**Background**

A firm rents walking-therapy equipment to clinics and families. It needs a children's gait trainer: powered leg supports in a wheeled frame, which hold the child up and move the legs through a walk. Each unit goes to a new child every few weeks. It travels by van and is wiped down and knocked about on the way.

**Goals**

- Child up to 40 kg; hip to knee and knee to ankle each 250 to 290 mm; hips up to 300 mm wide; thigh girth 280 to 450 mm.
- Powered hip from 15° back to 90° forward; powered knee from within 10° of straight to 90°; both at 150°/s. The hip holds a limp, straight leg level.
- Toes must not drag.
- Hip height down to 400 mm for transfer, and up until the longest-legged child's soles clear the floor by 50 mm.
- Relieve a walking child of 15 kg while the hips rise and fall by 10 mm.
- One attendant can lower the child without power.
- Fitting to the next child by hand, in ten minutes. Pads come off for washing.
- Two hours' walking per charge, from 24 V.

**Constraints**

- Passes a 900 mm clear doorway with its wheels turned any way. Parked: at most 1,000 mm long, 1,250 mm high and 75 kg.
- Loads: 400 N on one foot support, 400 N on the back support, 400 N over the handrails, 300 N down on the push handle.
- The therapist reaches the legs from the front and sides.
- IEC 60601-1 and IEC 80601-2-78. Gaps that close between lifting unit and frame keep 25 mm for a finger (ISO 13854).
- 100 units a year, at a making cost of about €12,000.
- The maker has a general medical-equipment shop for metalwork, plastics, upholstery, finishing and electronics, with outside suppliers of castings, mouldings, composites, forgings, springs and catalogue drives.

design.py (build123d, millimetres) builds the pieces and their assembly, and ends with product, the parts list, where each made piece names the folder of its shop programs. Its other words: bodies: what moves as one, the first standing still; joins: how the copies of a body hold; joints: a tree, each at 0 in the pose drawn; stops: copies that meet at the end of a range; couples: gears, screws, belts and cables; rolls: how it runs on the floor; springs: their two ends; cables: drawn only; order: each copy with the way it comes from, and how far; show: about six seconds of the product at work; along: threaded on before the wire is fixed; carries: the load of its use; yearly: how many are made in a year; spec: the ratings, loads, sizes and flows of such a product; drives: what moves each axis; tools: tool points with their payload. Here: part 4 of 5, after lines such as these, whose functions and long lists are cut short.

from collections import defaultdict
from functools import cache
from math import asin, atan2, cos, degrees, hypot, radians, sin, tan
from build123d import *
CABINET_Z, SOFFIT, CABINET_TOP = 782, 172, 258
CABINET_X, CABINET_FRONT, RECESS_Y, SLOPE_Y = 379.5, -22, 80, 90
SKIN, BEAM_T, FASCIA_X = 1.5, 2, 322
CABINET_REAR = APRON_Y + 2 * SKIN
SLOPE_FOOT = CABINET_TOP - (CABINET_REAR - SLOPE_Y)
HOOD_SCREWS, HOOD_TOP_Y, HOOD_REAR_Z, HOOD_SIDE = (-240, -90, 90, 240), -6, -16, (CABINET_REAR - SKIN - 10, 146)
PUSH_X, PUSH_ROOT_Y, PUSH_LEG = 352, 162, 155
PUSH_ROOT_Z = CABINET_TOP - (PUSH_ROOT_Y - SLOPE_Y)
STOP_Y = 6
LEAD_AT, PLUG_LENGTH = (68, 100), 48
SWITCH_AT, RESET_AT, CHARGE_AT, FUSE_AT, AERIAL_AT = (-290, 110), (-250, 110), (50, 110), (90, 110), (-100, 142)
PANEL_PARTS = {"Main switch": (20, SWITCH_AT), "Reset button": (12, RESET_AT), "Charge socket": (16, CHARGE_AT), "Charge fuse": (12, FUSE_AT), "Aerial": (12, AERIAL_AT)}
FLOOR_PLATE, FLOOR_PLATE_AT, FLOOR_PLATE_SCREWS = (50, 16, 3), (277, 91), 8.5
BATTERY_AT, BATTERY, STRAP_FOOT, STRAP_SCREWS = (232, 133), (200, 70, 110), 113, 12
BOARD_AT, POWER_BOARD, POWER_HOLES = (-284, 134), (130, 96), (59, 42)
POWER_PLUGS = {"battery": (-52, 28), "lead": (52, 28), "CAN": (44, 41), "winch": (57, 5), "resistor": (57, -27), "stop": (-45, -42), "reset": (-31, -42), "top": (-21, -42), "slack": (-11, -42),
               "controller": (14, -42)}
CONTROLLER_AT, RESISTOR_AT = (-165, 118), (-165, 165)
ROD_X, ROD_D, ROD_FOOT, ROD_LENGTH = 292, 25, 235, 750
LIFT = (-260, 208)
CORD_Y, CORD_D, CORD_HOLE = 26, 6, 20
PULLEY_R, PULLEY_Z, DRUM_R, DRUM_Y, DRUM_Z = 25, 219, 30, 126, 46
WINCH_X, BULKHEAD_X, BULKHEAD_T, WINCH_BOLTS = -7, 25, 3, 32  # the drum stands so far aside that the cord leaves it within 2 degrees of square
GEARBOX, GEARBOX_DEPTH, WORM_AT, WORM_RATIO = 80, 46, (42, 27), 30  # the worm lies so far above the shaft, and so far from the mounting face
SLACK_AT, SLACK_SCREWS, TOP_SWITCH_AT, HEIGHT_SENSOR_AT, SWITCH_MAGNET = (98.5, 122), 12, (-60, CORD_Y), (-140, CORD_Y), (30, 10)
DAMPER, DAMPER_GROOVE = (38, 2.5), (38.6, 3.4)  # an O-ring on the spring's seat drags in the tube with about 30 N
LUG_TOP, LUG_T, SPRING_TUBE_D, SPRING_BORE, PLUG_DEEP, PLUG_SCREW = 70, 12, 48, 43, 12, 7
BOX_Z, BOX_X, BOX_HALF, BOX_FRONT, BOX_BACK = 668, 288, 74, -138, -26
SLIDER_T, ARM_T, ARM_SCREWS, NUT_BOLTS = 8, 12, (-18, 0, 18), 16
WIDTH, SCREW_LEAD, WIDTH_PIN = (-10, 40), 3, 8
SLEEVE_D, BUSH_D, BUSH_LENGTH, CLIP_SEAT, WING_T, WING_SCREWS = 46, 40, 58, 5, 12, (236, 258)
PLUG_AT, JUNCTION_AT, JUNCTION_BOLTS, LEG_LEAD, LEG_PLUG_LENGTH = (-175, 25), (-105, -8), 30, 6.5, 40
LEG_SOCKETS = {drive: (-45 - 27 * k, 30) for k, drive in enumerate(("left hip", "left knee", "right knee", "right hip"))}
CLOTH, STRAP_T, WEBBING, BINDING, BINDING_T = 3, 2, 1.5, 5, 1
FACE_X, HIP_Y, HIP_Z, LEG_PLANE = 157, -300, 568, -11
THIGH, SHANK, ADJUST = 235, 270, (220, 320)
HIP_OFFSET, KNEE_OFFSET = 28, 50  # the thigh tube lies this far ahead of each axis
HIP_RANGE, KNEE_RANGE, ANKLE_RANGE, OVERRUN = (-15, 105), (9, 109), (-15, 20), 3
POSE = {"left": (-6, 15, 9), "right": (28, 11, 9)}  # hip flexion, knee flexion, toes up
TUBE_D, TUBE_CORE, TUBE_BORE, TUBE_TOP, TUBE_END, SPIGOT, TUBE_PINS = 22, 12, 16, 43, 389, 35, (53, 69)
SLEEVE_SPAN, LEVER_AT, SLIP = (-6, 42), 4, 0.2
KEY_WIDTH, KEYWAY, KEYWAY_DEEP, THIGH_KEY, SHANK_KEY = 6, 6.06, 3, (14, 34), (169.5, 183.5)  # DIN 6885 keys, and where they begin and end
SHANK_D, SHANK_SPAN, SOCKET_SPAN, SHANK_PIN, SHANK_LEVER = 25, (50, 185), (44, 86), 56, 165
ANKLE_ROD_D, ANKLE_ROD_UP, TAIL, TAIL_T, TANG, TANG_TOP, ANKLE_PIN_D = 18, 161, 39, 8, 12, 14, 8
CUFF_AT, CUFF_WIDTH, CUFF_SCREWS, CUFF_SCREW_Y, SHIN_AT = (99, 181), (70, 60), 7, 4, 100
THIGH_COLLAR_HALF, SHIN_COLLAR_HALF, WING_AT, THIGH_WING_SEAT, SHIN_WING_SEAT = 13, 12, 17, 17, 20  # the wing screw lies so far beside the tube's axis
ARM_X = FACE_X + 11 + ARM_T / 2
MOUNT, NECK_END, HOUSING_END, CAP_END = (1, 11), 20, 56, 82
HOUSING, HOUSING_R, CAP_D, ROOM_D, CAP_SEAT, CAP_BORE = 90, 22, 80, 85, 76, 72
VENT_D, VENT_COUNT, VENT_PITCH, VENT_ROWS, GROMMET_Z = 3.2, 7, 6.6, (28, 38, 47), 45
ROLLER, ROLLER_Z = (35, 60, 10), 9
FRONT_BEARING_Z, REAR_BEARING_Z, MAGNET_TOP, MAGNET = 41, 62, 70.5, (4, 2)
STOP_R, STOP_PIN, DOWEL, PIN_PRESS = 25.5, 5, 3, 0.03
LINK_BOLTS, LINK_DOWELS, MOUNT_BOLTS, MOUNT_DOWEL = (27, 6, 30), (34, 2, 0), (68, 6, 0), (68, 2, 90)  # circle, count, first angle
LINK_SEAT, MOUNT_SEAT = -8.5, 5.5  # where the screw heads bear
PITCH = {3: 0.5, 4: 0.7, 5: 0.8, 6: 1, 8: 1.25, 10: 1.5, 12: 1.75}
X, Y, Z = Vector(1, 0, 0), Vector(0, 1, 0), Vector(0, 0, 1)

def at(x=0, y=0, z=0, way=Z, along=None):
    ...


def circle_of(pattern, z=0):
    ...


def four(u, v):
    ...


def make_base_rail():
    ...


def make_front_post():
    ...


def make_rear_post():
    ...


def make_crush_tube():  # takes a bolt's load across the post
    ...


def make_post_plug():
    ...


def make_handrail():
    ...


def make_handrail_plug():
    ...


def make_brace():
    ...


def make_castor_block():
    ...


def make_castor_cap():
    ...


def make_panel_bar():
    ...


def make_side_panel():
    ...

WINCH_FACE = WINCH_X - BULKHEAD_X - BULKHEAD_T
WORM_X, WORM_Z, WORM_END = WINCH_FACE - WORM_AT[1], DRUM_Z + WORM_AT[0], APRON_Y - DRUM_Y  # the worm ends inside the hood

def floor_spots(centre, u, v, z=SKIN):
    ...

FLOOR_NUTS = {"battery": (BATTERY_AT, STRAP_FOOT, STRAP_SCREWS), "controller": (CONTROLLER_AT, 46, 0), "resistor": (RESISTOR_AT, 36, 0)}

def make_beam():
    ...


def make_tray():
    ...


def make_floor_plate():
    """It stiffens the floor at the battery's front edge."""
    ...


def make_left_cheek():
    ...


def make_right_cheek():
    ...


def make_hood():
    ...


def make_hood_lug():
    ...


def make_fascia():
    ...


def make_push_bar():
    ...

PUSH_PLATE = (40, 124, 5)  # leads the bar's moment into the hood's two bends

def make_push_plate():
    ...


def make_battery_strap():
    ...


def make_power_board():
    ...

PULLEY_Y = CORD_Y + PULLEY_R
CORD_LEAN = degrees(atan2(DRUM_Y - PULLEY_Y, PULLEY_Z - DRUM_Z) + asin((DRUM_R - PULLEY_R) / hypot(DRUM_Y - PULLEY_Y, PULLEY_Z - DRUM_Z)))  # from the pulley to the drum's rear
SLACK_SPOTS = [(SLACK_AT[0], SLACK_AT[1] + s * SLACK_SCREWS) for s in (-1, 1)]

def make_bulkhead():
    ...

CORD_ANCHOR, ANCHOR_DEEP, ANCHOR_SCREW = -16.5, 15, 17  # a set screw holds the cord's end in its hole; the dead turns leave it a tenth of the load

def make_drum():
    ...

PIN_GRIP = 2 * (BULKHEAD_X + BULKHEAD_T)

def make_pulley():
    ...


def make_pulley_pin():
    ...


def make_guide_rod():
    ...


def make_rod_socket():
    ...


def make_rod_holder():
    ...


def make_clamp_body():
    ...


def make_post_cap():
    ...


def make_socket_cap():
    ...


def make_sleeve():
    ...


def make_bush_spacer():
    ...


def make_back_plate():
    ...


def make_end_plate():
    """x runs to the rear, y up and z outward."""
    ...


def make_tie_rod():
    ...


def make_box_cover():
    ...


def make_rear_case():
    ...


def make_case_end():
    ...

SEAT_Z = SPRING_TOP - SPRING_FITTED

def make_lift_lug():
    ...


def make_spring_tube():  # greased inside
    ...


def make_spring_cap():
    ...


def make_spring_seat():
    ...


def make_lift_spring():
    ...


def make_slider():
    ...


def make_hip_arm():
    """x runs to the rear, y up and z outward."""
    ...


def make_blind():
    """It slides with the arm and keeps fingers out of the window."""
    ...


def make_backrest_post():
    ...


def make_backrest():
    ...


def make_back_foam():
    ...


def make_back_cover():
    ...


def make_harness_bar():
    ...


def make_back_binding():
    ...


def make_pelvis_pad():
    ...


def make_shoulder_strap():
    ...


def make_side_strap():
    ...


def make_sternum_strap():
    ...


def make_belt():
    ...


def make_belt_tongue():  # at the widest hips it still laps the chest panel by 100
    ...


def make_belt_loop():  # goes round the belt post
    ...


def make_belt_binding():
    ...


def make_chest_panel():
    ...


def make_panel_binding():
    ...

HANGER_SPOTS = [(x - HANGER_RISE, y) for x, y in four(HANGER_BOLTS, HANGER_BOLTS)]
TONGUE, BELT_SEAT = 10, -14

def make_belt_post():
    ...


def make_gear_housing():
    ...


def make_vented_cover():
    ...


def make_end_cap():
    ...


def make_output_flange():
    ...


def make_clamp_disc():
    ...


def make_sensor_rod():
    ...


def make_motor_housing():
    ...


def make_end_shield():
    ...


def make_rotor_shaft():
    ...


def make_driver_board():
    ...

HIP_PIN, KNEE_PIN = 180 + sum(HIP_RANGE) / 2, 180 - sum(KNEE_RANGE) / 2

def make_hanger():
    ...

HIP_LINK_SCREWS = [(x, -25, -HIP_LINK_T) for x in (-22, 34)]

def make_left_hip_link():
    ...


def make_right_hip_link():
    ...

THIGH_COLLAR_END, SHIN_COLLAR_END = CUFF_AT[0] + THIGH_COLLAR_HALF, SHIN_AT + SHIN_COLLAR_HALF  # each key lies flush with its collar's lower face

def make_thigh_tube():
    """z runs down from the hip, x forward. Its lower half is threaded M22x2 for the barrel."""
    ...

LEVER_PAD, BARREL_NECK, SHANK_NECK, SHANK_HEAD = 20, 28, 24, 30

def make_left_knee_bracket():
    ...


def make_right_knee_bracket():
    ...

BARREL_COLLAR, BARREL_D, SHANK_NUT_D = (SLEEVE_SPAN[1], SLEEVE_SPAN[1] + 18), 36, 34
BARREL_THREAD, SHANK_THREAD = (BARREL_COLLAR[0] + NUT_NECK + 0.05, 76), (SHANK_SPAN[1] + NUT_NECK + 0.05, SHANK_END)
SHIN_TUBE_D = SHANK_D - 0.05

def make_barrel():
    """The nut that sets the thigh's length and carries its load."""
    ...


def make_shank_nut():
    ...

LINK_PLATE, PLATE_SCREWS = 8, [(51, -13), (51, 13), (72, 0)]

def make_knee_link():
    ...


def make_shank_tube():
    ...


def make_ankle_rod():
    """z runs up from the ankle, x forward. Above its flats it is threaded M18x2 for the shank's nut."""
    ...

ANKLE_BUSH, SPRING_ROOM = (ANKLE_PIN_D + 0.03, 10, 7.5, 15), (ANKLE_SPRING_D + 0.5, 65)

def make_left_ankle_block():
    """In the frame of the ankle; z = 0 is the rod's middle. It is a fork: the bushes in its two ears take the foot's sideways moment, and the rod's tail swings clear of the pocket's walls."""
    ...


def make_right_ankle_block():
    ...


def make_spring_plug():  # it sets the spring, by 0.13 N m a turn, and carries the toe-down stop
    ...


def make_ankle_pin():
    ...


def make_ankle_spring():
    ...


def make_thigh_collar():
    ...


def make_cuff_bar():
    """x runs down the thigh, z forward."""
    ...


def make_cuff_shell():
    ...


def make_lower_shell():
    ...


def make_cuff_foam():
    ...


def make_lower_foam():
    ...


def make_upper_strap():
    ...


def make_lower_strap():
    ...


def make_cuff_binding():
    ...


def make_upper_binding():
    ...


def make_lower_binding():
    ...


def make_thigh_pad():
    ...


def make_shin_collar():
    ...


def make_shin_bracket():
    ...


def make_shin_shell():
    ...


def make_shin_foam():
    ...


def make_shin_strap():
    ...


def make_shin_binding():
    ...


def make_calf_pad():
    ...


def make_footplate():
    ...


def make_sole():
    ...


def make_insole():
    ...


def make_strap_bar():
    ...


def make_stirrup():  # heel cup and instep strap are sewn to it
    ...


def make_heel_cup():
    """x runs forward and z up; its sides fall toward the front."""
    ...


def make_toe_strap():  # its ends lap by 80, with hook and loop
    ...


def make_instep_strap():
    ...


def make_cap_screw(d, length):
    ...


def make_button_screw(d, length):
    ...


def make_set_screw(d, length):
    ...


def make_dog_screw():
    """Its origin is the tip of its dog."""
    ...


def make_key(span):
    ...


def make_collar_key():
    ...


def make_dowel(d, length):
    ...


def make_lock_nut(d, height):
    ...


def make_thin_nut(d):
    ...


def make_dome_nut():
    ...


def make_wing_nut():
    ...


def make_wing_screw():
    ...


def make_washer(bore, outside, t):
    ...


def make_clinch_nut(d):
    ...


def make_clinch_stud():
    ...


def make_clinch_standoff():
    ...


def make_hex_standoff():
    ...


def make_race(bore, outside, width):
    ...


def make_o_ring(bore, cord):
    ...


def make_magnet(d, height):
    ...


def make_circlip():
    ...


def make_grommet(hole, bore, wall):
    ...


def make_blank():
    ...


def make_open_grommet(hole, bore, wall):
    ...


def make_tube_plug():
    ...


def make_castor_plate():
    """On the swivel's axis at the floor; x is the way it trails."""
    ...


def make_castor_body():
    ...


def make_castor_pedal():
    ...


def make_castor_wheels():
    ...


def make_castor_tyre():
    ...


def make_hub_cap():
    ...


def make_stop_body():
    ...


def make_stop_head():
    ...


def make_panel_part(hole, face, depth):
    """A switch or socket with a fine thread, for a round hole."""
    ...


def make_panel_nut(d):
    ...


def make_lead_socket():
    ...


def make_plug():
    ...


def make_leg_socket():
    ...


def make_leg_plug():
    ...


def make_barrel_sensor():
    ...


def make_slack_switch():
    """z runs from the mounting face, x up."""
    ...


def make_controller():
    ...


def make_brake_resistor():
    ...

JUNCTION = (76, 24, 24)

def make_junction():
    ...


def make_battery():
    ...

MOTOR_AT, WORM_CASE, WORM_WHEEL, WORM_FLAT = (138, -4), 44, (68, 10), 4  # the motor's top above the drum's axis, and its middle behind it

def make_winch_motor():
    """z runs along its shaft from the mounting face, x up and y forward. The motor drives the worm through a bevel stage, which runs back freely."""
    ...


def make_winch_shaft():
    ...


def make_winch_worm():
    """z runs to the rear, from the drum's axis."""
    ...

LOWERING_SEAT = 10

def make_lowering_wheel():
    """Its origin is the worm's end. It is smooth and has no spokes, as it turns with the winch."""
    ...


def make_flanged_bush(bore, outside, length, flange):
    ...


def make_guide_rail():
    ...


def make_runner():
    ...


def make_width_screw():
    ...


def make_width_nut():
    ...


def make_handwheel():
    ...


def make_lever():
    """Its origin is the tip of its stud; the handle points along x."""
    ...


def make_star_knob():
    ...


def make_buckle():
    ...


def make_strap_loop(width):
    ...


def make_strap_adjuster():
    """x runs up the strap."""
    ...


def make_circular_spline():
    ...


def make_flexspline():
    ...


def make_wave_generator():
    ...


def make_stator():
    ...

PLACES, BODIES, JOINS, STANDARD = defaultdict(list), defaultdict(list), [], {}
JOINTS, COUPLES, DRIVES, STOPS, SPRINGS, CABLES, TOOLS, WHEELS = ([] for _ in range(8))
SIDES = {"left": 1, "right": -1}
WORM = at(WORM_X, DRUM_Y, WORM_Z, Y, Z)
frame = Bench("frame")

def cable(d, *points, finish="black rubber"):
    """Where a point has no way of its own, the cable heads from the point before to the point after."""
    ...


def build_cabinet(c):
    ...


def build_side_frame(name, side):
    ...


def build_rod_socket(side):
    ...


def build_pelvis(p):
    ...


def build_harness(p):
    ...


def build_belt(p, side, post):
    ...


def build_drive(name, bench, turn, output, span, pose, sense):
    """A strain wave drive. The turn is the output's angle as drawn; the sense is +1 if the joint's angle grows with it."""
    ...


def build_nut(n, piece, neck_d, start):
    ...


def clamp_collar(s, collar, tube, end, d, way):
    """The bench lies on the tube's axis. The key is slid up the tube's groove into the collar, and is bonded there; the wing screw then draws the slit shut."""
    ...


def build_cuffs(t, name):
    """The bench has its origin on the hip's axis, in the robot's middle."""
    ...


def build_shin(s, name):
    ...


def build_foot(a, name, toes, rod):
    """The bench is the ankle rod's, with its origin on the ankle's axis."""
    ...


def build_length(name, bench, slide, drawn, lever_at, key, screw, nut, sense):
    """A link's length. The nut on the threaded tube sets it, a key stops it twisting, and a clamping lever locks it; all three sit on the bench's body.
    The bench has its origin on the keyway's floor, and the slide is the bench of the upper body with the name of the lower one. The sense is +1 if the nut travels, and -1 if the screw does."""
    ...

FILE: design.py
def build_leg(name, side):
    hip, knee, toes = POSE[name]
    arm = frame.on(at(FACE_X, HIP_Y, HIP_Z, X, -Z), f"{name} hip arm", side)
    cuff_frame = at(0, 0, -FACE_X, -Y, Z)
    leg = build_drive(f"{name} hip", arm, -hip, f"{name} thigh", HIP_RANGE, hip, -1)
    leg.put("Hanger", way=-Z)
    leg.screws("Cap", 4, 16, -Z, *circle_of(MOUNT_BOLTS, MOUNT_SEAT))

    t = leg.on(Rot(0, 0, -hip), f"{name} thigh").aside(f"{name} thigh")
    link = t.put(f"{name.title()} hip link")
    t.put("Stop pin", Pos(*circle_of((2 * STOP_R, 1, HIP_PIN), -11)), travel=30, press=link)
    t.screws("Button", 4, 6, -Z, *HIP_LINK_SCREWS)
    tube = t.put("Thigh tube", at(0, -HIP_OFFSET, LEG_PLANE, X, -Y), way=X, glue=link)
    t.dowels(4, 20, -Y, [link, tube], *[(x, 10 - HIP_OFFSET, LEG_PLANE) for x in TUBE_PINS])
    leg.fit(t, -Z, 30)
    t = leg.on(Rot(0, 0, -hip), t.body)
    t.screws("Cap", 5, 14, -Z, *circle_of(LINK_BOLTS, LINK_SEAT))
    cuffs, collar = build_cuffs(t.on(cuff_frame), name)
    t.fit(cuffs, X, 330)
    clamp_collar(t.on(Pos(0, -HIP_OFFSET, LEG_PLANE)), collar, tube, THIGH_COLLAR_END, TUBE_D, -Y)
    t.put("Wing screw", at(CUFF_AT[0], WING_AT - HIP_OFFSET, LEG_PLANE + THIGH_WING_SEAT, Z, Y), travel=40)

    to_knee = Pos(THIGH, KNEE_OFFSET - HIP_OFFSET, 0)
    k = build_drive(f"{name} knee", t.on(to_knee, f"{name} knee"), knee, f"{name} shank", KNEE_RANGE, knee, 1)
    m = k.aside(f"{name} knee bracket")
    bracket = m.put(f"{name.title()} knee bracket")
    barrel = build_nut(m.on(at(0, -KNEE_OFFSET, LEG_PLANE, X, -Y), f"{name} thigh nut"), "Barrel", BARREL_NECK, BARREL_COLLAR[0])
    k.fit(m, -Z, 60)
    k.screws("Cap", 4, 16, -Z, *circle_of(MOUNT_BOLTS, MOUNT_SEAT))
    s = k.on(Rot(0, 0, knee), f"{name} shank")
    m = s.aside(f"{name} knee link")
    link = m.put("Knee link")
    m.screws("Button", 4, 6, Z, *[(*q, LINK_PLATE) for q in PLATE_SCREWS])
    s.fit(m, -Z, 60)
    s.put("Stop pin", Pos(*circle_of((2 * STOP_R, 1, KNEE_PIN), -11)), way=-Z, travel=30, press=link)
    s.screws("Cap", 5, 14, -Z, *circle_of(LINK_BOLTS, LINK_SEAT))
    shin = s.on(Pos(SHIN_AT, 0, 0) * cuff_frame)
    collar = shin.put("Shin collar", way=-Y)
    shank = s.put("Shank tube", at(0, 0, LEG_PLANE, X, -Y), way=X, travel=80, glue=link)
    s.dowels(4, 30, Y, [link, shank], (SHANK_PIN, -15, LEG_PLANE))
    clamp_collar(s.on(Pos(0, 0, LEG_PLANE)), collar, shank, SHIN_COLLAR_END, SHIN_TUBE_D, Y)
    s.put("Wing screw", at(SHIN_AT, -SHIN_WING_SEAT, LEG_PLANE + WING_AT, -Y, X), way=-Y, travel=40)
    nut = build_nut(s.on(at(0, 0, LEG_PLANE, X, -Y), f"{name} shank nut"), "Shank nut", SHANK_NECK, SHANK_SPAN[1])
    build_shin(shin, name)
    t.fit(k, X, 180)
    t.put("Tube plug", at(TUBE_END, -HIP_OFFSET, LEG_PLANE, X), way=X, travel=20, press=tube)

    k = t.on(to_knee, k.body)
    floor, slide = k.on(Pos(0, KEYWAY_DEEP - KNEE_OFFSET - TUBE_D / 2, LEG_PLANE)), t.on(Pos(THIGH + BARREL_THREAD[0], -HIP_OFFSET, LEG_PLANE))
    build_length(f"{name} thigh", floor, (slide, k.body), THIGH, LEVER_AT, ("Thigh key", THIGH_KEY, bracket), tube, barrel, 1)

    s = k.on(Rot(0, 0, knee), s.body)
    a = s.on(Pos(SHANK, 0, LEG_PLANE), f"{name} ankle").aside(f"{name} ankle")
    rod = a.put("Ankle rod", at(way=-X, along=-Y))
    build_foot(a, name, toes, rod)
    s.fit(a, X, 110)
    floor, slide = s.on(Pos(0, KEYWAY_DEEP - ANKLE_ROD_D / 2, LEG_PLANE)), s.on(Pos(SHANK_THREAD[0], 0, LEG_PLANE))
    build_length(f"{name} shank", floor, (slide, a.body), SHANK, SHANK_LEVER, ("Shank key", SHANK_KEY, shank), rod, nut, -1)

    frame.steps.append({"group": leg.name, "steps": leg.steps})
    frame.step(["@" + leg.name], -Y, 400)
    post = arm.put("Belt post", way=-Z, travel=40)
    arm.screws("Cap", 6, 45, -Z, *[(*q, BELT_SEAT) for q in HANGER_SPOTS])
    arm.washers(6, Z, *[(*q, MOUNT[1] + ARM_T) for q in HANGER_SPOTS])
    arm.standard("Dome nut", "DIN1587 M6", Z, [(*q, MOUNT[1] + ARM_T + 1.6) for q in HANGER_SPOTS])
    build_belt(frame.on(Pos(0, 0, BOX_Z), arm.body, side), side, post)
    return arm, t, k


def build_winch(c, bulkheads):
    w = c.on(at(WINCH_FACE, DRUM_Y, DRUM_Z, X, Z))
    d = w.on(body="drum")
    c.put("Slack switch", at(WINCH_X - BULKHEAD_X, *SLACK_AT, X, Z), way=Y, travel=100)
    c.screws("Button", 4, 10, -X, *[(WINCH_FACE, *q) for q in SLACK_SPOTS])
    w.put("Drum bush", at(0, 0, PIN_GRIP - BULKHEAD_T - 1), way=-Z, travel=15, press=bulkheads[0])
    reel = d.on(Pos(0, 0, PIN_GRIP / 2)).aside("drum")
    reel.put("Drum")
    reel.screws("Set", 6, 10, X, (CORD_D / 2 + 10, -ANCHOR_SCREW, CORD_ANCHOR))
    d.fit(reel, -Y, 90)
    hand = c.on(WORM, "worm")
    w.step([motor := w.lay("Winch motor"), shaft := d.lay("Winch shaft"), worm := hand.lay("Winch worm")], -Z, 70)
    w.screws("Cap", 5, 55, -Z, *[(*q, -GEARBOX_DEPTH) for q in four(WINCH_BOLTS, WINCH_BOLTS)])
    w.joint("drum", "hinge", d.body, Z)
    c.on(WORM).joint("worm", "hinge", hand.body, Z)
    p = c.on(at(0, PULLEY_Y, PULLEY_Z, X, Z))
    p.on(body="pulley").put("Pulley", way=X)
    p.put("Pulley pin", Pos(0, 0, WINCH_FACE), way=-Z, travel=80)
    p.washers(8, Z, (0, 0, WINCH_FACE + PIN_GRIP))
    p.standard("Lock nut M8", "ISO7040 M8", Z, [(0, 0, WINCH_FACE + PIN_GRIP + 1.6)])
    p.joint("pulley", "hinge", "pulley", Z)
    COUPLES.append({"follows": "drum", "drive": "lift", "ratio": -1 / radians(DRUM_R), "cable": True})  # the drum drives, the weight lowers, and the pulley turns too
    COUPLES.append({"follows": "worm", "drive": "drum", "ratio": WORM_RATIO, "between": [worm, shaft], "unit": True})
    hook, tangent = frame.on(Pos(0, CORD_Y, BOX_Z), "carriage"), CORD_LEAN - 180
    turns = [(d if k else w).on(Rot(0, 0, -180 - 90 * k if k else tangent)).through((0, DRUM_R + 0.1, PIN_GRIP / 2 + CORD_ANCHOR + 1.52 * (16 - k)), X) for k in range(17)]  # two and a half stay on
    cable(CORD_D, hook.on(body="spring seat").through((0, 0, LUG_TOP + SEAT_Z + 18), Z), hook.through((0, 0, BOX_HALF), Z),
          *[p.on(Rot(0, 0, angle)).through((0, PULLEY_R + 0.1, 0), X) for angle in (0, -90, tangent)], *turns, finish="#2438a0 plastic")
    DRIVES.append({"joint": "lift", "by": [motor, shaft], "rated": 1000, "peak": 1500, "speed": 10, "brake": True})  # 30 N m on the drum; the power board cuts the motor at 4 A


def build_electrics(c, tray):
    c.put("Floor plate", Pos(*FLOOR_PLATE_AT, -FLOOR_PLATE[2]), way=-Z, travel=20)
    c.screws("Cap", 5, 10, -Z, *floor_spots(FLOOR_PLATE_AT, FLOOR_PLATE_SCREWS, 0, -FLOOR_PLATE[2]))
    c.put("Battery", Pos(*BATTERY_AT, SKIN), way=Y, travel=120, glue=tray)  # on hook tape, from which it lifts off
    c.put("Battery strap", *[at(*BATTERY_AT, SKIN, Z, way) for way in (X, -X)], travel=130)
    for piece, spot in (("Top switch", TOP_SWITCH_AT), ("Height sensor", HEIGHT_SENSOR_AT)):
        c.panel_part(piece, 12, at(*spot, SOFFIT, -Z), wall=BEAM_T)
    c.put("Controller", Pos(*CONTROLLER_AT, SKIN))
    c.put("Brake resistor", Pos(*RESISTOR_AT, SKIN))
    c.screws("Button", 4, 8, Z, *floor_spots(*FLOOR_NUTS["battery"], z=2 * SKIN), *[q for n in ("controller", "resistor") for q in floor_spots(*FLOOR_NUTS[n], z=SKIN + 2)])
    c.put("Power board", Pos(*BOARD_AT, 8))
    c.screws("Cap", 3, 5, Z, *floor_spots(BOARD_AT, *POWER_HOLES, z=9.6))
    c.panel_part("Lead socket", 16, at(*LEAD_AT, 0, -Z))

    h = c.aside("hood")
    hood = h.put("Hood")
    h.put("Hood lug", *[at(s * (CABINET_X - 0.3), *HOOD_SIDE, X * s, Y) for s in (1, -1)], way=-Y, weld=hood)
    slant = (Y + Z).normalized()
    under = Vector(0, SLOPE_Y + CABINET_REAR, CABINET_TOP + SLOPE_FOOT) / 2 - slant * (SKIN + PUSH_PLATE[2] / 2)
    h.put("Push plate", *[at(*(under + X * s * (PUSH_X - 3.5)), slant, X) for s in (1, -1)], way=-slant, weld=hood)
    h.put("Push bar", at(0, PUSH_ROOT_Y, PUSH_ROOT_Z, slant, X), way=slant, weld=hood)
    h.panel_part("Stop button", 22, Pos(0, STOP_Y, CABINET_TOP), "Stop head")
    for piece, (d, (x, z)) in PANEL_PARTS.items():
        h.panel_part(piece, d, at(x, CABINET_REAR, z, Y))
    c.fit(h, Z, 300)
    c.screws("Button", 4, 8, Z, *[(x, HOOD_TOP_Y, CABINET_TOP) for x in HOOD_SCREWS])
    c.screws("Button", 4, 8, Y, *[(x, CABINET_REAR, HOOD_REAR_Z) for x in HOOD_SCREWS])
    for s in (1, -1):
        c.screws("Button", 5, 10, X * s, (s * (CABINET_X + BEAM_T), *HOOD_SIDE))
    hand = c.on(WORM * Pos(0, 0, WORM_END), "worm")
    hand.put("Lowering wheel")
    hand.screws("Cap", 4, 16, Z, (0, 0, LOWERING_SEAT))

def wire_cabinet(c, p):
    """Leads that cross the cabinet run behind the bulkheads. The main lead hangs under cabinet and carriage, in a loop that is long enough for the whole lift."""
    def plug(name, way, offset=0):
        x, y = (a + b for a, b in zip(BOARD_AT, POWER_PLUGS[name]))
        ends = [c.through((x + offset, y, z), way) for z in (9.6, 24)]
        return ends if way.Z > 0 else ends[::-1]

    def behind(z, way):
        return [c.through((x * way.X - 25, 177, z), way) for x in (-60, 60)]

    def panel(spot, depth, way, offset=0):
        return c.through((spot[0] + offset, CABINET_REAR - depth, spot[1]), way)

    pack = lambda z, way: c.through((BATTERY_AT[0] - BATTERY[0] / 2, BATTERY_AT[1] - 26 * way.X, z), way)  # on each side of the strap
    control = lambda x, way: c.through((CONTROLLER_AT[0] + x, CONTROLLER_AT[1] - 15, SKIN + 26), way)
    cable(4, pack(70, -X), *behind(70, -X), *c.past((-180, 160, 88), (-262, 135, 105)), panel(SWITCH_AT, 18, Y, 5), finish="red plastic")
    cable(4, panel(SWITCH_AT, 18, -Y, -5), *c.past((-315, 145, 90)), *plug("battery", -Z, 3.6), finish="red plastic")
    cable(4, pack(61, -X), *behind(61, -X), *c.past((-200, 165, 68), (-315, 160, 62)), *plug("battery", -Z, -3.6))
    cable(3, panel(CHARGE_AT, 16, -Y, 3), *c.past((68, 140, 110)), panel(FUSE_AT, 28, Y, -3), finish="red plastic")
    cable(3, panel(FUSE_AT, 28, -Y, 3), *c.past((101, 121, 104)), pack(100, X), finish="red plastic")
    cable(3, panel(CHARGE_AT, 16, -Y, -3), *c.past((66, 126, 98)), pack(92, X))
    cable(5, c.through((-10, STOP_Y, CABINET_TOP - 34), -X), *c.past((-130, 25, 226), (-230, 95, 200), (-320, 97, 110)), *plug("stop", -Z))
    cable(3, panel(RESET_AT, 16, -Y), *c.past((-275, 120, 85)), *plug("reset", -Z))
    cable(3, c.through((*TOP_SWITCH_AT, SOFFIT + 30), Z), *c.past((-100, 55, 214), (-200, 100, 184), (-292, 102, 100)), *plug("top", -Z))
    cable(3, c.through((*HEIGHT_SENSOR_AT, SOFFIT + 30), Z), *c.past((-150, 58, 228), (-166, 112, 178)), control(-8, -Z))
    cable(3, c.through((WINCH_X - BULKHEAD_X, *SLACK_AT), -X), *c.past((-70, 97, 122), (-200, 104, 115), (-282, 98, 72)), *plug("slack", -Z))
    cable(5, control(-25, Z), *c.past((-207, 100, 56), (-252, 95, 56)), *plug("controller", -Z))
    cable(5, c.through((WORM_X, DRUM_Y - MOTOR_AT[1], DRUM_Z + MOTOR_AT[0]), Z), *c.past((-85, 124, 203), (-170, 130, 160)), *plug("winch", -Z))
    cable(4, c.through((WINCH_FACE - GEARBOX_DEPTH - 26, DRUM_Y - 5, DRUM_Z + 10), -X), *c.past((-130, 110, 52)), control(25, -Z))
    cable(3, c.through((RESISTOR_AT[0] - 20, RESISTOR_AT[1], SKIN + 16), Z), *c.past((-194, 152, 44), (-216, 118, 46)), *plug("resistor", -Z))
    cable(3, panel(AERIAL_AT, 10, -Y), *c.past((-130, 140, 112)), control(8, -Z))
    cable(3, *plug("CAN", Z), *c.past((-226, 175, 39)), *behind(40, X), *c.past((77, 142, 46)), c.through((LEAD_AT[0] + 5.5, LEAD_AT[1], 14), -Z))
    cable(7, *plug("lead", Z), *c.past((-205, 170, 50)), *behind(50, X), *c.past((68, 140, 56)), c.through((*LEAD_AT, 14), -Z))
    c.put("Lead plug", at(*LEAD_AT, 0, -Z), way=-Z)
    p.put("Lead plug", at(*PLUG_AT, -BOX_HALF, -Z), way=-Z)
    cable(7, c.through((*LEAD_AT, -PLUG_LENGTH), -Z), *c.past((36, 98, -220)), c.through((-85, 72, -392), -X), p.through((*PLUG_AT, -BOX_HALF - PLUG_LENGTH), Z))


def wire_legs(p, legs):
    """Each drive has a lead of its own, which runs through the hip arm's window and plugs in under the rear case. It has three twisted pairs of 0.5 mm2: two for the supply, one for CAN.
    The knee's has a spring-coiled part, which gives 250 mm when the hip bends and the thigh is lengthened."""
    junction = lambda x, way: p.through((JUNCTION_AT[0] + x, JUNCTION_AT[1], SKIN + JUNCTION[2] - BOX_HALF), way)
    cable(7, p.through((*PLUG_AT, 14 - BOX_HALF), Z), *p.past((-158, 12, -16)), junction(-30, -Z))
    for n, (x, y) in enumerate(LEG_SOCKETS.values()):
        across = 28 - 15 * n
        cable(5, junction(across, Z), *p.past(((x + JUNCTION_AT[0] + across) / 2, 11, -24)), p.through((x, y, 14 - BOX_HALF), -Z))
    for name, (arm, thigh, knee) in legs.items():
        side, a = SIDES[name], p.on(body=arm.body, side=SIDES[name])
        coil = [a.on(Pos(ARM_X + 30, -204, -26) * Rot(0, 0, -90 * k)).through((0, 16, -2 * k), X) for k in range(15)]
        for k, joint, drive in ((1, "hip", arm), (-1, "knee", knee)):
            x, y = LEG_SOCKETS[f"{name} {joint}"]
            p.put("Leg plug", at(x, y, -BOX_HALF, -Z), way=-Z)
            low = -BOX_HALF - LEG_PLUG_LENGTH
            under = p.past((40, -70 + 6 * k, low + 18 + 4 * k)) if side > 0 else []
            start = [p.through((x, y, low), -Z), p.through((x, y - 26, low - 26), -Y), *under, *a.past((ARM_X - 48 - 5 * k, -146, 4 * k - 90), (ARM_X - 30 - 4 * k, -180, 4 * k - 36)),
                     a.through((ARM_X, -186, 6 * k - 4), X)]
            way = a.past((ARM_X + 27, -232, 2), (ARM_X + 29, -282, -12)) if drive is arm else [
                *coil, *a.past((ARM_X + 13, -226, -90)), *thigh.past((100, 32, 22)), knee.through((-82, 4, GROMMET_Z - 6))]
            cable(LEG_LEAD, *start, *way, drive.through((-HOUSING / 2 - 8, 0, GROMMET_Z), X), drive.through((2 - ROOM_D / 2, 0, GROMMET_Z), X))


cabinet = frame.on(Pos(0, 0, CABINET_Z))
tray, beam, bulkheads = build_cabinet(cabinet)
for name, side in SIDES.items():
    build_side_frame(name, side)
sockets = [build_rod_socket(side) for side in SIDES.values()]
carriage = frame.on(Pos(0, 0, BOX_Z), "carriage")
pelvis = carriage.aside("pelvis box")
bushes = build_pelvis(pelvis)
frame.fit(pelvis, -Y, 120)
for side in SIDES.values():
    foot = frame.on(Pos(ROD_X, 0, ROD_FOOT), side=side)
    foot.put("Guide rod", travel=830)
    foot.screws("Cap", 8, 30, -Z, (0, 0, -14))
# The lift's range is from stop to stop. The top switch and the height sensor, which both see the carriage itself, halt the winch 60 mm below the upper one and 65 mm above the lower, and the cam switch backs up the sensor.
frame.on(Pos(ROD_X, 0, BOX_Z)).joint("lift", "slide", "carriage", Z, range=list(LIFT))
STOPS.extend({"joint": "lift", "at": v, "between": pair} for v, pair in zip(LIFT, ([bushes["left"][0], sockets[0]], ["Sleeve-1", "Rod holder-1"])))
build_winch(cabinet, bulkheads)
build_electrics(cabinet, tray)
legs = {name: build_leg(name, side) for name, side in SIDES.items()}
build_harness(carriage)
wire_cabinet(cabinet, carriage)
wire_legs(carriage, legs)

if __name__ == "__main__":
    assembly = Compound(children=[
        *[place * make_tray() for place in PLACES["Tray"]],  # Tray
        *[place * make_floor_plate() for place in PLACES["Floor plate"]],  # Floor plate
        *[place * make_beam() for place in PLACES["Beam"]],  # Beam
        *[place * make_rod_holder() for place in PLACES["Rod holder"]],  # Rod holder
        *[place * make_bulkhead() for place in PLACES["Bulkhead"]],  # Bulkhead
        *[place * make_left_cheek() for place in PLACES["Left cheek"]],  # Left cheek
        *[place * make_right_cheek() for place in PLACES["Right cheek"]],  # Right cheek
        *[place * make_fascia() for place in PLACES["Fascia"]],  # Fascia
        *[place * make_open_grommet(CORD_HOLE, 17.5, BEAM_T) for place in PLACES["Cord grommet"]],  # Cord grommet
        *[place * make_base_rail() for place in PLACES["Base rail"]],  # Base rail
        *[place * make_castor_block() for place in PLACES["Castor block"]],  # Castor block
        *[place * make_front_post() for place in PLACES["Front post"]],  # Front post
        *[place * make_rear_post() for place in PLACES["Rear post"]],  # Rear post
        *[place * make_post_plug() for place in PLACES["Post plug"]],  # Post plug
        *[place * make_crush_tube() for place in PLACES["Crush tube"]],  # Crush tube
        *[place * make_panel_bar() for place in PLACES["Panel bar"]],  # Panel bar
        *[place * make_brace() for place in PLACES["Brace"]],  # Brace
        *[place * make_handrail() for place in PLACES["Handrail"]],  # Handrail
        *[place * make_handrail_plug() for place in PLACES["Handrail plug"]],  # Handrail plug
        *[place * make_blank() for place in PLACES["Blank"]],  # Blank
        *[place * make_side_panel() for place in PLACES["Inner panel"]],  # Inner panel
        *[place * make_castor_cap() for place in PLACES["Castor cap"]],  # Castor cap
        *[place * make_castor_tyre() for place in PLACES["Castor tyre"]],  # Castor tyre
        *[place * make_hub_cap() for place in PLACES["Hub cap"]],  # Hub cap
        *[place * make_castor_body() for place in PLACES["Castor body"]],  # Castor body
        *[place * make_castor_pedal() for place in PLACES["Castor pedal"]],  # Castor pedal
        *[place * make_castor_wheels() for place in PLACES["Castor wheels"]],  # Castor wheels
        *[place * make_castor_plate() for place in PLACES["Castor plate"]],  # Castor plate
        *[place * make_side_panel() for place in PLACES["Side panel"]],  # Side panel
        *[place * make_clamp_body() for place in PLACES["Clamp body"]],  # Clamp body
        *[place * make_post_cap() for place in PLACES["Post cap"]],  # Post cap
        *[place * make_rod_socket() for place in PLACES["Rod socket"]],  # Rod socket
        *[place * make_socket_cap() for place in PLACES["Socket cap"]],  # Socket cap
        *[place * make_back_plate() for place in PLACES["Back plate"]],  # Back plate
        *[place * make_runner() for place in PLACES["Runner"]],  # Runner
        *[place * make_guide_rail() for place in PLACES["Guide rail"]],  # Guide rail
        *[place * make_dowel(WIDTH_PIN, 20) for place in PLACES["Width stop pin"]],  # Width stop pin
        *[place * make_lift_lug() for place in PLACES["Lift lug"]],  # Lift lug
        *[place * make_backrest_post() for place in PLACES["Backrest post"]],  # Backrest post
        *[place * make_case_end() for place in PLACES["Case end"]],  # Case end
        *[place * make_width_screw() for place in PLACES["Width screw"]],  # Width screw
        *[place * make_width_nut() for place in PLACES["Width nut"]],  # Width nut
        *[place * make_hip_arm() for place in PLACES["Hip arm"]],  # Hip arm
        *[place * make_slider() for place in PLACES["Slider"]],  # Slider
        *[place * make_blind() for place in PLACES["Blind"]],  # Blind
        *[place * make_end_plate() for place in PLACES["End plate"]],  # End plate
        *[place * make_tie_rod() for place in PLACES["Tie rod"]],  # Tie rod
        *[place * make_handwheel() for place in PLACES["Handwheel"]],  # Handwheel
        *[place * make_box_cover() for place in PLACES["Box cover"]],  # Box cover
        *[place * make_spring_tube() for place in PLACES["Spring tube"]],  # Spring tube
        *[place * make_spring_cap() for place in PLACES["Spring cap"]],  # Spring cap
        *[place * make_lift_spring() for place in PLACES["Lift spring"]],  # Lift spring
        *[place * make_spring_seat() for place in PLACES["Spring seat"]],  # Spring seat
        *[place * make_junction() for place in PLACES["Junction"]],  # Junction
        *[place * make_leg_socket() for place in PLACES["Leg socket"]],  # Leg socket
        *[place * make_leg_plug() for place in PLACES["Leg plug"]],  # Leg plug
        *[place * make_magnet(*SWITCH_MAGNET) for place in PLACES["Switch magnet"]],  # Switch magnet
        *[place * make_rear_case() for place in PLACES["Rear case"]],  # Rear case
        *[place * make_lead_socket() for place in PLACES["Lead socket"]],  # Lead socket
        *[place * make_panel_nut(16) for place in PLACES["Panel nut M16"]],  # Panel nut M16
        *[place * make_plug() for place in PLACES["Lead plug"]],  # Lead plug
        *[place * make_sleeve() for place in PLACES["Sleeve"]],  # Sleeve
        *[place * make_bush_spacer() for place in PLACES["Bush spacer"]],  # Bush spacer
        *[place * make_race(ROD_D + 0.06, BUSH_D, BUSH_LENGTH) for place in PLACES["Ball bush"]],  # Ball bush
        *[place * make_circlip() for place in PLACES["Circlip"]],  # Circlip
        *[place * make_guide_rod() for place in PLACES["Guide rod"]],  # Guide rod
        *[place * make_flanged_bush(14.06, 16, 5, 22) for place in PLACES["Drum bush"]],  # Drum bush
        *[place * make_drum() for place in PLACES["Drum"]],  # Drum
        *[place * make_winch_motor() for place in PLACES["Winch motor"]],  # Winch motor
        *[place * make_winch_shaft() for place in PLACES["Winch shaft"]],  # Winch shaft
        *[place * make_winch_worm() for place in PLACES["Winch worm"]],  # Winch worm
        *[place * make_lowering_wheel() for place in PLACES["Lowering wheel"]],  # Lowering wheel
        *[place * make_slack_switch() for place in PLACES["Slack switch"]],  # Slack switch
        *[place * make_barrel_sensor() for place in PLACES["Top switch"]],  # Top switch
        *[place * make_barrel_sensor() for place in PLACES["Height sensor"]],  # Height sensor
        *[place * make_pulley() for place in PLACES["Pulley"]],  # Pulley
        *[place * make_pulley_pin() for place in PLACES["Pulley pin"]],  # Pulley pin
        *[place * make_battery() for place in PLACES["Battery"]],  # Battery
        *[place * make_battery_strap() for place in PLACES["Battery strap"]],  # Battery strap
        *[place * make_controller() for place in PLACES["Controller"]],  # Controller
        *[place * make_brake_resistor() for place in PLACES["Brake resistor"]],  # Brake resistor
        *[place * make_power_board() for place in PLACES["Power board"]],  # Power board
        *[place * make_hood() for place in PLACES["Hood"]],  # Hood
        *[place * make_hood_lug() for place in PLACES["Hood lug"]],  # Hood lug
        *[place * make_push_plate() for place in PLACES["Push plate"]],  # Push plate
        *[place * make_push_bar() for place in PLACES["Push bar"]],  # Push bar
        *[place * make_stop_body() for place in PLACES["Stop button"]],  # Stop button
        *[place * make_stop_head() for place in PLACES["Stop head"]],  # Stop head
        *[place * make_panel_nut(22) for place in PLACES["Panel nut M22"]],  # Panel nut M22
        *[place * make_panel_part(20, 24, 18) for place in PLACES["Main switch"]],  # Main switch
        *[place * make_panel_nut(20) for place in PLACES["Panel nut M20"]],  # Panel nut M20
        *[place * make_panel_part(12, 16, 16) for place in PLACES["Reset button"]],  # Reset button
        *[place * make_panel_nut(12) for place in PLACES["Panel nut M12"]],  # Panel nut M12
        *[place * make_panel_part(16, 21, 16) for place in PLACES["Charge socket"]],  # Charge socket
        *[place * make_panel_part(12, 16, 28) for place in PLACES["Charge fuse"]],  # Charge fuse
        *[place * make_panel_part(12, 30, 10) for place in PLACES["Aerial"]],  # Aerial
        *[place * make_gear_housing() for place in PLACES["Gear housing"]],  # Gear housing
        *[place * make_race(47.1, ROLLER[1], ROLLER[2]) for place in PLACES["Roller ring outer"]],  # Roller ring outer
        *[place * make_race(ROLLER[0], 47, ROLLER[2]) for place in PLACES["Roller ring inner"]],  # Roller ring inner
        *[place * make_output_flange() for place in PLACES["Output flange"]],  # Output flange
        *[place * make_clamp_disc() for place in PLACES["Clamp disc"]],  # Clamp disc
        *[place * make_circular_spline() for place in PLACES["Circular spline"]],  # Circular spline
        *[place * make_flexspline() for place in PLACES["Flexspline"]],  # Flexspline
        *[place * make_sensor_rod() for place in PLACES["Sensor rod"]],  # Sensor rod
        *[place * make_motor_housing() for place in PLACES["Motor housing"]],  # Motor housing
        *[place * make_race(15, 24, 4) for place in PLACES["Shaft seal"]],  # Shaft seal
        *[place * make_rotor_shaft() for place in PLACES["Rotor shaft"]],  # Rotor shaft
        *[place * make_stator() for place in PLACES["Stator"]],  # Stator
        *[place * make_race(17.06, 29.4, 9) for place in PLACES["Rotor"]],  # Rotor
        *[place * make_end_shield() for place in PLACES["End shield"]],  # End shield
        *[place * make_race(6, 10, 2) for place in PLACES["Rod seal"]],  # Rod seal
        *[place * make_hex_standoff() for place in PLACES["Hex standoff"]],  # Hex standoff
        *[place * make_wave_generator() for place in PLACES["Wave generator"]],  # Wave generator
        *[place * make_driver_board() for place in PLACES["Driver board"]],  # Driver board
        *[place * make_vented_cover() for place in PLACES["Vented cover"]],  # Vented cover
        *[place * make_end_cap() for place in PLACES["End cap"]],  # End cap
        *[place * make_grommet(10, LEG_LEAD, (HOUSING - ROOM_D) / 2 + 0.35) for place in PLACES["Grommet"]],  # Grommet
        *[place * make_hanger() for place in PLACES["Hanger"]],  # Hanger
        *[place * make_left_hip_link() for place in PLACES["Left hip link"]],  # Left hip link
        *[place * make_dowel(STOP_PIN, 16) for place in PLACES["Stop pin"]],  # Stop pin
        *[place * make_thigh_tube() for place in PLACES["Thigh tube"]],  # Thigh tube
        *[place * make_cuff_bar() for place in PLACES["Cuff bar"]],  # Cuff bar
        *[place * make_thigh_collar() for place in PLACES["Thigh collar"]],  # Thigh collar
        *[place * make_cuff_shell() for place in PLACES["Cuff shell"]],  # Cuff shell
        *[place * make_cuff_foam() for place in PLACES["Cuff foam"]],  # Cuff foam
        *[place * make_lower_shell() for place in PLACES["Lower shell"]],  # Lower shell
        *[place * make_lower_foam() for place in PLACES["Lower foam"]],  # Lower foam
        *[place * make_upper_strap() for place in PLACES["Upper strap"]],  # Upper strap
        *[place * make_upper_binding() for place in PLACES["Upper binding"]],  # Upper binding
        *[place * make_strap_loop(CUFF_WIDTH[0]) for place in PLACES["Strap loop"]],  # Strap loop
        *[place * make_strap_loop(CUFF_WIDTH[1]) for place in PLACES["Narrow loop"]],  # Narrow loop
        *[place * make_cuff_binding() for place in PLACES["Cuff binding"]],  # Cuff binding
        *[place * make_washer(4.3, 8, STRAP_T) for place in PLACES["Cuff spacer"]],  # Cuff spacer
        *[place * make_thigh_pad() for place in PLACES["Thigh pad"]],  # Thigh pad
        *[place * make_lower_strap() for place in PLACES["Lower strap"]],  # Lower strap
        *[place * make_lower_binding() for place in PLACES["Lower binding"]],  # Lower binding
        *[place * make_wing_screw() for place in PLACES["Wing screw"]],  # Wing screw
        *[place * make_collar_key() for place in PLACES["Collar key"]],  # Collar key
        *[place * make_left_knee_bracket() for place in PLACES["Left knee bracket"]],  # Left knee bracket
        *[place * make_barrel() for place in PLACES["Barrel"]],  # Barrel
        *[place * make_shank_nut() for place in PLACES["Shank nut"]],  # Shank nut
        *[place * make_dog_screw() for place in PLACES["Dog screw"]],  # Dog screw
        *[place * make_key(THIGH_KEY) for place in PLACES["Thigh key"]],  # Thigh key
        *[place * make_key(SHANK_KEY) for place in PLACES["Shank key"]],  # Shank key
        *[place * make_knee_link() for place in PLACES["Knee link"]],  # Knee link
        *[place * make_shin_collar() for place in PLACES["Shin collar"]],  # Shin collar
        *[place * make_shank_tube() for place in PLACES["Shank tube"]],  # Shank tube
        *[place * make_shin_shell() for place in PLACES["Shin shell"]],  # Shin shell
        *[place * make_shin_foam() for place in PLACES["Shin foam"]],  # Shin foam
        *[place * make_shin_strap() for place in PLACES["Shin strap"]],  # Shin strap
        *[place * make_shin_binding() for place in PLACES["Shin binding"]],  # Shin binding
        *[place * make_calf_pad() for place in PLACES["Calf pad"]],  # Calf pad
        *[place * make_shin_bracket() for place in PLACES["Shin bracket"]],  # Shin bracket
        *[place * make_star_knob() for place in PLACES["Star knob"]],  # Star knob
        *[place * make_tube_plug() for place in PLACES["Tube plug"]],  # Tube plug
        *[place * make_lever() for place in PLACES["Lever"]],  # Lever
        *[place * make_ankle_rod() for place in PLACES["Ankle rod"]],  # Ankle rod
        *[place * make_flanged_bush(*ANKLE_BUSH) for place in PLACES["Ankle bush"]],  # Ankle bush
        *[place * make_left_ankle_block() for place in PLACES["Left ankle block"]],  # Left ankle block
        *[place * make_footplate() for place in PLACES["Footplate"]],  # Footplate
        *[place * make_sole() for place in PLACES["Sole"]],  # Sole
        *[place * make_insole() for place in PLACES["Insole"]],  # Insole
        *[place * make_heel_cup() for place in PLACES["Heel cup"]],  # Heel cup
        *[place * make_toe_strap() for place in PLACES["Toe strap"]],  # Toe strap
        *[place * make_stirrup() for place in PLACES["Stirrup"]],  # Stirrup
        *[place * make_strap_bar() for place in PLACES["Strap bar"]],  # Strap bar
        *[place * make_instep_strap() for place in PLACES["Instep strap"]],  # Instep strap
        *[place * make_ankle_pin() for place in PLACES["Ankle pin"]],  # Ankle pin
        *[place * make_ankle_spring() for place in PLACES["Ankle spring"]],  # Ankle spring
        *[place * make_spring_plug() for place in PLACES["Spring plug"]],  # Spring plug
        *[place * make_belt_post() for place in PLACES["Belt post"]],  # Belt post
        *[place * make_belt() for place in PLACES["Belt"]],  # Belt
        *[place * make_belt_loop() for place in PLACES["Belt loop"]],  # Belt loop
        *[place * make_belt_tongue() for place in PLACES["Belt tongue"]],  # Belt tongue
        *[place * make_belt_binding() for place in PLACES["Belt binding"]],  # Belt binding
        *[place * make_right_hip_link() for place in PLACES["Right hip link"]],  # Right hip link
        *[place * make_right_knee_bracket() for place in PLACES["Right knee bracket"]],  # Right knee bracket
        *[place * make_right_ankle_block() for place in PLACES["Right ankle block"]],  # Right ankle block
        *[place * make_chest_panel() for place in PLACES["Chest panel"]],  # Chest panel
        *[place * make_panel_binding() for place in PLACES["Panel binding"]],  # Panel binding
        *[place * make_backrest() for place in PLACES["Backrest"]],  # Backrest
        *[place * make_back_foam() for place in PLACES["Back foam"]],  # Back foam
        *[place * make_back_cover() for place in PLACES["Back cover"]],  # Back cover
        *[place * make_back_binding() for place in PLACES["Back binding"]],  # Back binding
        *[place * make_pelvis_pad() for place in PLACES["Pelvis pad"]],  # Pelvis pad
        *[place * make_shoulder_strap() for place in PLACES["Shoulder strap"]],  # Shoulder strap
        *[place * make_side_strap() for place in PLACES["Side strap"]],  # Side strap
        *[place * make_harness_bar() for place in PLACES["Harness bar"]],  # Harness bar
        *[place * make_strap_adjuster() for place in PLACES["Strap adjuster"]],  # Strap adjuster
        *[place * make_sternum_strap() for place in PLACES["Sternum strap"]],  # Sternum strap
        *[place * make_buckle() for place in PLACES["Buckle"]],  # Buckle
        *[place * make_race(15, 17.9, 5) for place in PLACES["Bearing 6802 inner"]],  # Bearing 6802 inner
        *[place * make_race(18.3, 24, 5) for place in PLACES["Bearing 6802 outer"]],  # Bearing 6802 outer
        *[place * make_race(10, 13.8, 6) for place in PLACES["Bearing 6900 inner"]],  # Bearing 6900 inner
        *[place * make_race(14.3, 22, 6) for place in PLACES["Bearing 6900 outer"]],  # Bearing 6900 outer
        *[place * make_button_screw(4, 10) for place in PLACES["Button screw M4x10"]],  # Button screw M4x10
        *[place * make_button_screw(4, 12) for place in PLACES["Button screw M4x12"]],  # Button screw M4x12
        *[place * make_button_screw(4, 16) for place in PLACES["Button screw M4x16"]],  # Button screw M4x16
        *[place * make_button_screw(4, 6) for place in PLACES["Button screw M4x6"]],  # Button screw M4x6
        *[place * make_button_screw(4, 8) for place in PLACES["Button screw M4x8"]],  # Button screw M4x8
        *[place * make_button_screw(5, 10) for place in PLACES["Button screw M5x10"]],  # Button screw M5x10
        *[place * make_button_screw(5, 20) for place in PLACES["Button screw M5x20"]],  # Button screw M5x20
        *[place * make_button_screw(6, 16) for place in PLACES["Button screw M6x16"]],  # Button screw M6x16
        *[place * make_button_screw(6, 50) for place in PLACES["Button screw M6x50"]],  # Button screw M6x50
        *[place * make_cap_screw(3, 10) for place in PLACES["Cap screw M3x10"]],  # Cap screw M3x10
        *[place * make_cap_screw(3, 16) for place in PLACES["Cap screw M3x16"]],  # Cap screw M3x16
        *[place * make_cap_screw(3, 5) for place in PLACES["Cap screw M3x5"]],  # Cap screw M3x5
        *[place * make_cap_screw(4, 12) for place in PLACES["Cap screw M4x12"]],  # Cap screw M4x12
        *[place * make_cap_screw(4, 16) for place in PLACES["Cap screw M4x16"]],  # Cap screw M4x16
        *[place * make_cap_screw(5, 10) for place in PLACES["Cap screw M5x10"]],  # Cap screw M5x10
        *[place * make_cap_screw(5, 14) for place in PLACES["Cap screw M5x14"]],  # Cap screw M5x14
        *[place * make_cap_screw(5, 16) for place in PLACES["Cap screw M5x16"]],  # Cap screw M5x16
        *[place * make_cap_screw(5, 55) for place in PLACES["Cap screw M5x55"]],  # Cap screw M5x55
        *[place * make_cap_screw(6, 20) for place in PLACES["Cap screw M6x20"]],  # Cap screw M6x20
        *[place * make_cap_screw(6, 45) for place in PLACES["Cap screw M6x45"]],  # Cap screw M6x45
        *[place * make_cap_screw(8, 20) for place in PLACES["Cap screw M8x20"]],  # Cap screw M8x20
        *[place * make_cap_screw(8, 30) for place in PLACES["Cap screw M8x30"]],  # Cap screw M8x30
        *[place * make_clinch_nut(4) for place in PLACES["Clinch nut M4"]],  # Clinch nut M4
        *[place * make_clinch_nut(5) for place in PLACES["Clinch nut M5"]],  # Clinch nut M5
        *[place * make_clinch_stud() for place in PLACES["Clinch stud"]],  # Clinch stud
        *[place * make_clinch_standoff() for place in PLACES["Clinch standoff"]],  # Clinch standoff
        *[place * make_dome_nut() for place in PLACES["Dome nut"]],  # Dome nut
        *[place * make_dowel(3, 10) for place in PLACES["Dowel 3x10"]],  # Dowel 3x10
        *[place * make_dowel(4, 20) for place in PLACES["Dowel 4x20"]],  # Dowel 4x20
        *[place * make_dowel(4, 30) for place in PLACES["Dowel 4x30"]],  # Dowel 4x30
        *[place * make_thin_nut(5) for place in PLACES["Thin nut M5"]],  # Thin nut M5
        *[place * make_lock_nut(6, 7) for place in PLACES["Lock nut M6"]],  # Lock nut M6
        *[place * make_lock_nut(8, 9.2) for place in PLACES["Lock nut M8"]],  # Lock nut M8
        *[place * make_o_ring(67, 1.5) for place in PLACES["O-ring"]],  # O-ring
        *[place * make_o_ring(*DAMPER) for place in PLACES["Damper ring"]],  # Damper ring
        *[place * make_magnet(*MAGNET) for place in PLACES["Output magnet"]],  # Output magnet
        *[place * make_set_screw(3, 6) for place in PLACES["Set screw M3x6"]],  # Set screw M3x6
        *[place * make_set_screw(4, 16) for place in PLACES["Set screw M4x16"]],  # Set screw M4x16
        *[place * make_set_screw(5, 5) for place in PLACES["Set screw M5x5"]],  # Set screw M5x5
        *[place * make_set_screw(5, 8) for place in PLACES["Set screw M5x8"]],  # Set screw M5x8
        *[place * make_set_screw(5, 16) for place in PLACES["Set screw M5x16"]],  # Set screw M5x16
        *[place * make_set_screw(5, 40) for place in PLACES["Set screw M5x40"]],  # Set screw M5x40
        *[place * make_set_screw(6, 10) for place in PLACES["Set screw M6x10"]],  # Set screw M6x10
        *[place * make_washer(6.4, 12, 1.6) for place in PLACES["Washer M6"]],  # Washer M6
        *[place * make_washer(8.4, 16, 1.6) for place in PLACES["Washer M8"]],  # Washer M8
        *[place * make_wing_nut() for place in PLACES["Wing nut"]],  # Wing nut
    ])

WHITE, BLUE, SILVER, BLACK = "#f0f0ee paint", "#3f97d8 paint", "aluminium", "#1c1c1f plastic"
GREY_CLOTH, SLATE_CLOTH, DARK_CLOTH = "#8d8b89 plastic", "#858a94 plastic", "#35323f plastic"
MADE = {
    ("mild steel S235", WHITE): "Base rail, Front post, Rear post, Crush tube, Post plug, Handrail, Brace, Castor block, Panel bar, Push bar, Push plate, Hood lug, Bulkhead, Rod holder",
    ("steel DC01", WHITE): "Beam, Tray, Left cheek, Right cheek, Hood",
    ("aluminium 5052-H32", BLUE): "Side panel, Fascia",
    ("aluminium 5052-H32", WHITE): "Box cover, Rear case",
    ("aluminium 5052-H32", SILVER): "Battery strap",
    ("aluminium 5052-H32", "#b4b6c0 paint"): "Shin shell",
    ("aluminium 7075-T6", "#1c1c1f paint"): "Footplate",
    ("mild steel S235", "#1c1c1f paint"): "Floor plate",
    ("aluminium 6061-T6", WHITE): "Rod socket, Clamp body, Post cap, Socket cap, Sleeve, End plate, Case end, Belt post, Backrest",
    ("aluminium 6061-T6", SILVER): "Drum, Bush spacer, Back plate, Tie rod, Lift lug, Spring tube, Spring cap, Slider, Backrest post, Gear housing, Vented cover, End cap, Motor housing, End shield, "
                                   "Barrel, Shank nut, Shank tube, Thigh collar, Shin collar",
    ("aluminium 7075-T6", SILVER): "Hip arm, Hanger, Left hip link, Right hip link, Left knee bracket, Right knee bracket, Knee link, Ankle rod, Left ankle block, Right ankle block, "
                                   "Thigh tube, Cuff bar, Cuff shell, Lower shell, Shin bracket, Strap bar, Harness bar",
    ("stainless steel 303", "stainless steel"): "Pulley pin, Output flange, Clamp disc, Sensor rod, Rotor shaft, Spring plug",
    ("alloy steel 42CrMo4", "nickel"): "Ankle pin",
    ("hardened shaft steel", "chrome"): "Guide rod",
    ("spring steel", "blackened steel"): "Lift spring, Ankle spring",
    ("ABS", "#4a9bd8 plastic"): "Handrail plug",
    ("acetal (POM)", "white plastic"): "Pulley, Spring seat",
    ("ABS", "#1f74c4 plastic"): "Castor cap",
    ("ABS", BLACK): "Blind",
    ("rubber", "black rubber"): "Sole",
    ("foam", "#5c5e66 plastic"): "Back foam, Cuff foam, Lower foam, Shin foam",
    ("foam", BLACK): "Insole, Pelvis pad",
    ("fabric", BLACK): "Shoulder strap, Side strap, Sternum strap, Heel cup, Stirrup, Toe strap, Instep strap",
    ("fabric", GREY_CLOTH): "Upper strap, Lower strap, Shin strap",
    ("fabric", SLATE_CLOTH): "Back cover, Belt, Belt loop, Belt tongue, Chest panel, Thigh pad",
    ("fabric", DARK_CLOTH): "Back binding, Belt binding, Panel binding, Cuff binding, Upper binding, Lower binding, Shin binding",
    ("fabric", "#1f3570 plastic"): "Calf pad",
    ("FR4", "green plastic"): "Driver board, Power board",
}


def thread(d, start, end, male=False, pitch=None):
    return {"male": male, "d": d, "pitch": pitch or PITCH[d], "from": list(start), "to": list(end)}


def panel_thread(d):
    return [thread(d, (0, 0, 0), (0, 0, -10), True, pitch=1)]


CASTOR = "twin-wheel swivel castor 75 mm, 60 kg, with pedal brake"
REDUCER = "strain wave reducer set, size 20, 160:1"
MOTOR = "frameless brushless motor 50 x 14, 24 V 150 W, 0.3 N m at 7 A, with two AWG 20 leads a phase, three Hall sensors and a thermistor"
ROLLER_RING = "crossed roller bearing 35 x 60 x 10, sealed"
WINCH = "hoist motor 24 V 60 W with bevel and 30:1 worm gearbox, 30 N m at 3.2 rpm, with wrap-spring load brake, worm shaft brought out for a handwheel, encoder and cam limit switch"
GUIDE, LEAD_SCREW = "linear guide, size 15, 150 long", "lead screw Tr14x3, right and left, with two bronze nuts"
STOP_BUTTON, LEAD = "emergency stop button 22 mm, two closed contacts, 24 V 3 A", "keyed {} 16 mm, 4 poles, 20 A"
LEG_CONNECTOR = "M12 power {}, L-coded, 4 poles, 16 A, terminals for 0.5 to 1.5 mm2"
BOUGHT = {  # what it is sold as, material, finish, grams, threads
    "Castor plate": (CASTOR, "steel", "zinc steel", 70), "Castor body": (CASTOR, "PA6", "#ece8dc plastic", 70), "Castor pedal": (CASTOR, "PA6", "#3aa05a plastic", 5),
    "Castor wheels": (CASTOR, "PA6", "#f0ede6 plastic", 80), "Castor tyre": (CASTOR, "TPE", "#55504e plastic", 16), "Hub cap": (CASTOR, "PP", "#a4b8e8 plastic", 1),
    "Circular spline": (REDUCER, "steel", "steel", 75), "Flexspline": (REDUCER, "steel", "steel", 25), "Wave generator": (REDUCER, "steel", "steel", 50),
    "Stator": (MOTOR, "steel", "copper", 95), "Rotor": (MOTOR, "steel", "blackened steel", 30),
    "Roller ring outer": (ROLLER_RING, "steel", "steel", 75), "Roller ring inner": (ROLLER_RING, "steel", "steel", 55),
    "Shaft seal": ("shaft seal 15 x 24 x 4", "rubber NBR", "black rubber", 2), "Rod seal": ("shaft seal 6 x 10 x 2", "rubber NBR", "black rubber", 0.2),
    "Stop pin": ("hardened dowel pin ISO 8734 5 x 16", "bearing steel 100Cr6", "steel", 2.4), "Width stop pin": ("hardened dowel pin ISO 8734 8 x 20", "bearing steel 100Cr6", "steel", 7.8),
    "Output magnet": ("encoder magnet 4 x 2, magnetised across its diameter", "steel", "nickel", 0.2),
    "Hex standoff": ("hexagon standoff M3 x 6, male and female", "brass", "brass", 1, [thread(3, (0, 0, 0), (0, 0, -10), True), thread(3, (0, 0, 6), (0, 0, 1))]),
    "Grommet": ("strain relief grommet for 6.5 mm cable", "rubber", "black rubber", 1),
    "Cord grommet": ("thin grommet 20 mm", "rubber", "black rubber", 1),
    "Blank": ("snap-in blanking plug 6 mm", "PA6", "white plastic", 0.2), "Tube plug": ("plug for a 12 mm bore", "TPE", "#b8b8bc plastic", 2),
    "Winch motor": (WINCH, "aluminium", "dark grey paint", 1500), "Winch shaft": (WINCH, "steel", "steel", 300),
    "Winch worm": (WINCH, "steel", "steel", 75, [thread(4, (0, 0, WORM_END), (0, 0, WORM_END - 10))]),
    "Lowering wheel": ("smooth disc handwheel 80 mm, long hub, bore 10 with a flat", "PA6-GF30", "#e0283c plastic", 65),
    "Drum bush": ("flanged polymer bush 14 x 16 x 5", "acetal (POM)", "#d8c878 plastic", 1),
    "Ankle bush": ("flanged steel-backed PTFE bush 8 x 10 x 7.5", "steel", "zinc steel", 2.3),
    "Ball bush": ("self-aligning high-load linear ball bush 25 x 40 x 58, 3900 N dynamic, 2800 N static", "steel", "steel", 135), "Circlip": ("circlip DIN 472 40 x 1.75", "spring steel", "blackened steel", 5),
    "Guide rail": (GUIDE, "steel", "steel", 185),
